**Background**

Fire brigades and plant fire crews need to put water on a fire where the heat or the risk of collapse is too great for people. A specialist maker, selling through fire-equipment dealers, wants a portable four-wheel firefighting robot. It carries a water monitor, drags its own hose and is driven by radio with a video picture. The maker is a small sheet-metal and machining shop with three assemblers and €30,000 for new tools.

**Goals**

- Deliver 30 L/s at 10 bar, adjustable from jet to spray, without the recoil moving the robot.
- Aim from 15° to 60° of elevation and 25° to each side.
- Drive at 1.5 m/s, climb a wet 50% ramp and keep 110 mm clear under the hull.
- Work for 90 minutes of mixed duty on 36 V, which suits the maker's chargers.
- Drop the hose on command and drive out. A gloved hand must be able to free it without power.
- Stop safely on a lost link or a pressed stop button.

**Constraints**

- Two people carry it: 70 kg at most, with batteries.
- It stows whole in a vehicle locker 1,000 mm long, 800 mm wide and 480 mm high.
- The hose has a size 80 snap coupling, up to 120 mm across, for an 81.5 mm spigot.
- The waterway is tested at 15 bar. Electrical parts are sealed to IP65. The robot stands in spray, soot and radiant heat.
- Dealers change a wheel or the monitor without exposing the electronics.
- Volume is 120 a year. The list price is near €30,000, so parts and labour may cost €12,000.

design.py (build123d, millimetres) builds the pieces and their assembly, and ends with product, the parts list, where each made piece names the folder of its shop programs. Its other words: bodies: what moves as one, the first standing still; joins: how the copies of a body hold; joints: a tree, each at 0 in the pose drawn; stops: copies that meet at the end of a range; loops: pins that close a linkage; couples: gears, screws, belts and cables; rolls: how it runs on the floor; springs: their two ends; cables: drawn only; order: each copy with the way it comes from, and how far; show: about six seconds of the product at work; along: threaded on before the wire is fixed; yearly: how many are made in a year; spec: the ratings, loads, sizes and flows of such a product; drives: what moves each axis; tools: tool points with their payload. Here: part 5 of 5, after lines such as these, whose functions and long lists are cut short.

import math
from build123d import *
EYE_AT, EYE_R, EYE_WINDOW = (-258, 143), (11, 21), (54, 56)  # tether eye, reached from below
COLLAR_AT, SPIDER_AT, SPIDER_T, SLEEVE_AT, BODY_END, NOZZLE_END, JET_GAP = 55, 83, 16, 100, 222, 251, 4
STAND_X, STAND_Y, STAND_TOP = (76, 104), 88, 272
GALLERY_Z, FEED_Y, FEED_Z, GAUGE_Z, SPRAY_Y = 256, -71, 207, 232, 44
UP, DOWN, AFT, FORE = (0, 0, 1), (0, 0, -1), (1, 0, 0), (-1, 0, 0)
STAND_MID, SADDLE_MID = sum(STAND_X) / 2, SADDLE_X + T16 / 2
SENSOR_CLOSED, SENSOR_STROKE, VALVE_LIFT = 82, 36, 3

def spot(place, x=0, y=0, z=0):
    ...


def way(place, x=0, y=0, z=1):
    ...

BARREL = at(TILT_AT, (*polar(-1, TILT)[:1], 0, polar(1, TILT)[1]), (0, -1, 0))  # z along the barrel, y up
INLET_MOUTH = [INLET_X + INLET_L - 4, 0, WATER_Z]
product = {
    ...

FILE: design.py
    "spec": {
        "size": [750, 700, None],
        "grams": 59500,
        "volts": 36,
        "ip": 65,  # of bays, wheels, packs and plugs; the channel is open and drained
        "run_hours": 1.5,
        # 30 l/s at 10 bar recoil with 1350 N, and the controller lets no more through. Each brake holds 193 N along the ground, and each wet tyre 0.6 of its load. The controller sets the throttle by the pressure
        # behind it and the barrel's angle to the ground, so that they hold 1.3 times the push: 2 bar at 10 degrees, 2.7 at 29, 4.7 at 45, 7 at 55 and the full 10 from 65; less on a slope.
        # Before the brakes lift it cuts the push to 275 N, against the wheels' rated 361. Only a robot strapped down by its tether eye is given full pressure at any tilt.
        "loads": [
            {"in": "Main pipe-1", "bar": 15}, {"on": "Nozzle body-1", "newtons": 1350, "way": way(BARREL, 0, 0, -1), "at": spot(BARREL, 0, 0, BODY_END)},
            {"on": "Tether eye-1", "newtons": 1350, "way": list(FORE), "at": [EYE_AT[0] - EYE_R[0], 0, EYE_AT[1] - EYE_R[0]]},
        ],
        "flows": [
            {"of": "water", "bar": 10, "in": INLET_MOUTH, "out": spot(BARREL, 33, 0, NOZZLE_END - 18), "open": {"throttle": 90}, "shut": {"throttle": 0}, "bore": JET_GAP},
            {"of": "water", "bar": 10, "in": INLET_MOUTH, "out": [STAND_MID, SPRAY_Y, STAND_TOP + 13], "open": {"throttle": 90, "spray valve": VALVE_LIFT}, "shut": {"throttle": 90, "spray valve": 0}, "bore": 2},
        ],
    },
}
